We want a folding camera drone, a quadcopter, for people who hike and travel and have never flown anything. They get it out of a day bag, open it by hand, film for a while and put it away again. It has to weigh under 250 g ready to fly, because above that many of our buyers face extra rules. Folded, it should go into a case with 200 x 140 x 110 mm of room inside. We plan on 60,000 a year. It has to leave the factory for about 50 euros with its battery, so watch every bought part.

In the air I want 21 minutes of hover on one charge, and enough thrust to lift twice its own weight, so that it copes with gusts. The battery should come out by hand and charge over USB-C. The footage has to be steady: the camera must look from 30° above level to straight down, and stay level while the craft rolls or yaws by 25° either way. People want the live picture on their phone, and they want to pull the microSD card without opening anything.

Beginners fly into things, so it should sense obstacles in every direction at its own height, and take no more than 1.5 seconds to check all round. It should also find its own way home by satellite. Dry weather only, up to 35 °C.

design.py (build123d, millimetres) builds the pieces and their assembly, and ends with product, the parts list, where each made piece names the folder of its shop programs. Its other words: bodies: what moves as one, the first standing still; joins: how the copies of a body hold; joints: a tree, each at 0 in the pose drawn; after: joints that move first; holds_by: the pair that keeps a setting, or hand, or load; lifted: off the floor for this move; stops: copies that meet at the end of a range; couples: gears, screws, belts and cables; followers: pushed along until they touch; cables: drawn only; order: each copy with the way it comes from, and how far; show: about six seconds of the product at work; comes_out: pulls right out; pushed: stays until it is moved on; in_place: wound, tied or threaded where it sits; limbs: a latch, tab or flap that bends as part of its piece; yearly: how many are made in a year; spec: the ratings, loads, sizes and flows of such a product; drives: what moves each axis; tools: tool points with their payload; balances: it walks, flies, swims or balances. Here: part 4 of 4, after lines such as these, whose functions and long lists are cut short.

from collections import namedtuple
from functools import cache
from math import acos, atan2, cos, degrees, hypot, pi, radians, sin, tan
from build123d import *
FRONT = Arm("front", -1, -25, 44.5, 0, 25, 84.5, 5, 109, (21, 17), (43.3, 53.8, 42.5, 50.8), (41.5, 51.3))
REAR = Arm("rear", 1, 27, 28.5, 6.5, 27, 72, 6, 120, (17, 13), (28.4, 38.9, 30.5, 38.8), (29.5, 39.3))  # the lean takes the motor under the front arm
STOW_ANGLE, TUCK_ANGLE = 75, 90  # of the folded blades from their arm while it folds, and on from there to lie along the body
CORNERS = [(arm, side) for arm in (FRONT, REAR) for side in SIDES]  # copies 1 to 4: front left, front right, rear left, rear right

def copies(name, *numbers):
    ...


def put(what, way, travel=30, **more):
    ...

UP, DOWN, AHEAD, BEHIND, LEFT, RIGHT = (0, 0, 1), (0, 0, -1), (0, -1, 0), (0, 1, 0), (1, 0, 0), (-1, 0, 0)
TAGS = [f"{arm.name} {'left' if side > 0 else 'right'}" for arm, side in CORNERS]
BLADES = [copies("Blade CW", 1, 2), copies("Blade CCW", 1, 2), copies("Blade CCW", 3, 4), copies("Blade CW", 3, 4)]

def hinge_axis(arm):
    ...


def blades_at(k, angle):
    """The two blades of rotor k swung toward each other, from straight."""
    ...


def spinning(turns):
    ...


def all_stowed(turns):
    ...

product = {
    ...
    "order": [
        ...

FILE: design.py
        *[put([f"@{tag}"], hinge_axis(arm), 60) for tag, (arm, side) in zip(TAGS, CORNERS)],
        {"put": copies("Strain relief", 1, 2, 3, 4), "in_place": "poured"},
        # The belly's leads are plugged while it hangs on their loops and the main board lies open
        put(["@belly"], DOWN),
        put(copies("Belly screw", 1, 2, 3, 4), DOWN),
        put(["@shell"], UP, 40),
        put(copies("Shell screw", *range(1, 7)), DOWN, 50),
        put(["@turret"], UP),
        put([blade for pair in BLADES for blade in pair], UP),
        put(copies("Blade screw", *range(1, 9)), UP),
        put(["@battery"], BEHIND, 80),
    ],
    "show": [
        {"light": True, "seconds": 0.2},
        {"move": {**spinning(1), **{name: value for k in range(4) for name, value in blades_at(k, 0).items()}, "camera pitch": 90, "turret pan": 120}, "seconds": 1.2, "steady": True},
        {"move": {**spinning(2), "camera pitch": -30, "gimbal yaw": 20, "gimbal roll": 15, "turret pan": -120}, "seconds": 1.2, "steady": True},
        {"move": {**spinning(3), "camera pitch": 0, "gimbal yaw": 0, "gimbal roll": 0, "turret pan": 0}, "seconds": 0.8, "steady": True},
        {"move": all_stowed(3), "seconds": 0.7},
        {"move": {f"{tag} fold": REAR.fold for tag in TAGS[2:]}, "seconds": 0.9},
        {"move": {f"{tag} fold": FRONT.fold for tag in TAGS[:2]}, "seconds": 0.9},
        {"move": {f"{tag} rotor": all_stowed(3)[f"{tag} rotor"] - side * TUCK_ANGLE for tag, (_, side) in zip(TAGS, CORNERS)}, "seconds": 0.5},
    ],
    "spec": {"grams": 232, "volts": 7.4, "watts": 33, "run_hours": 0.35},
}
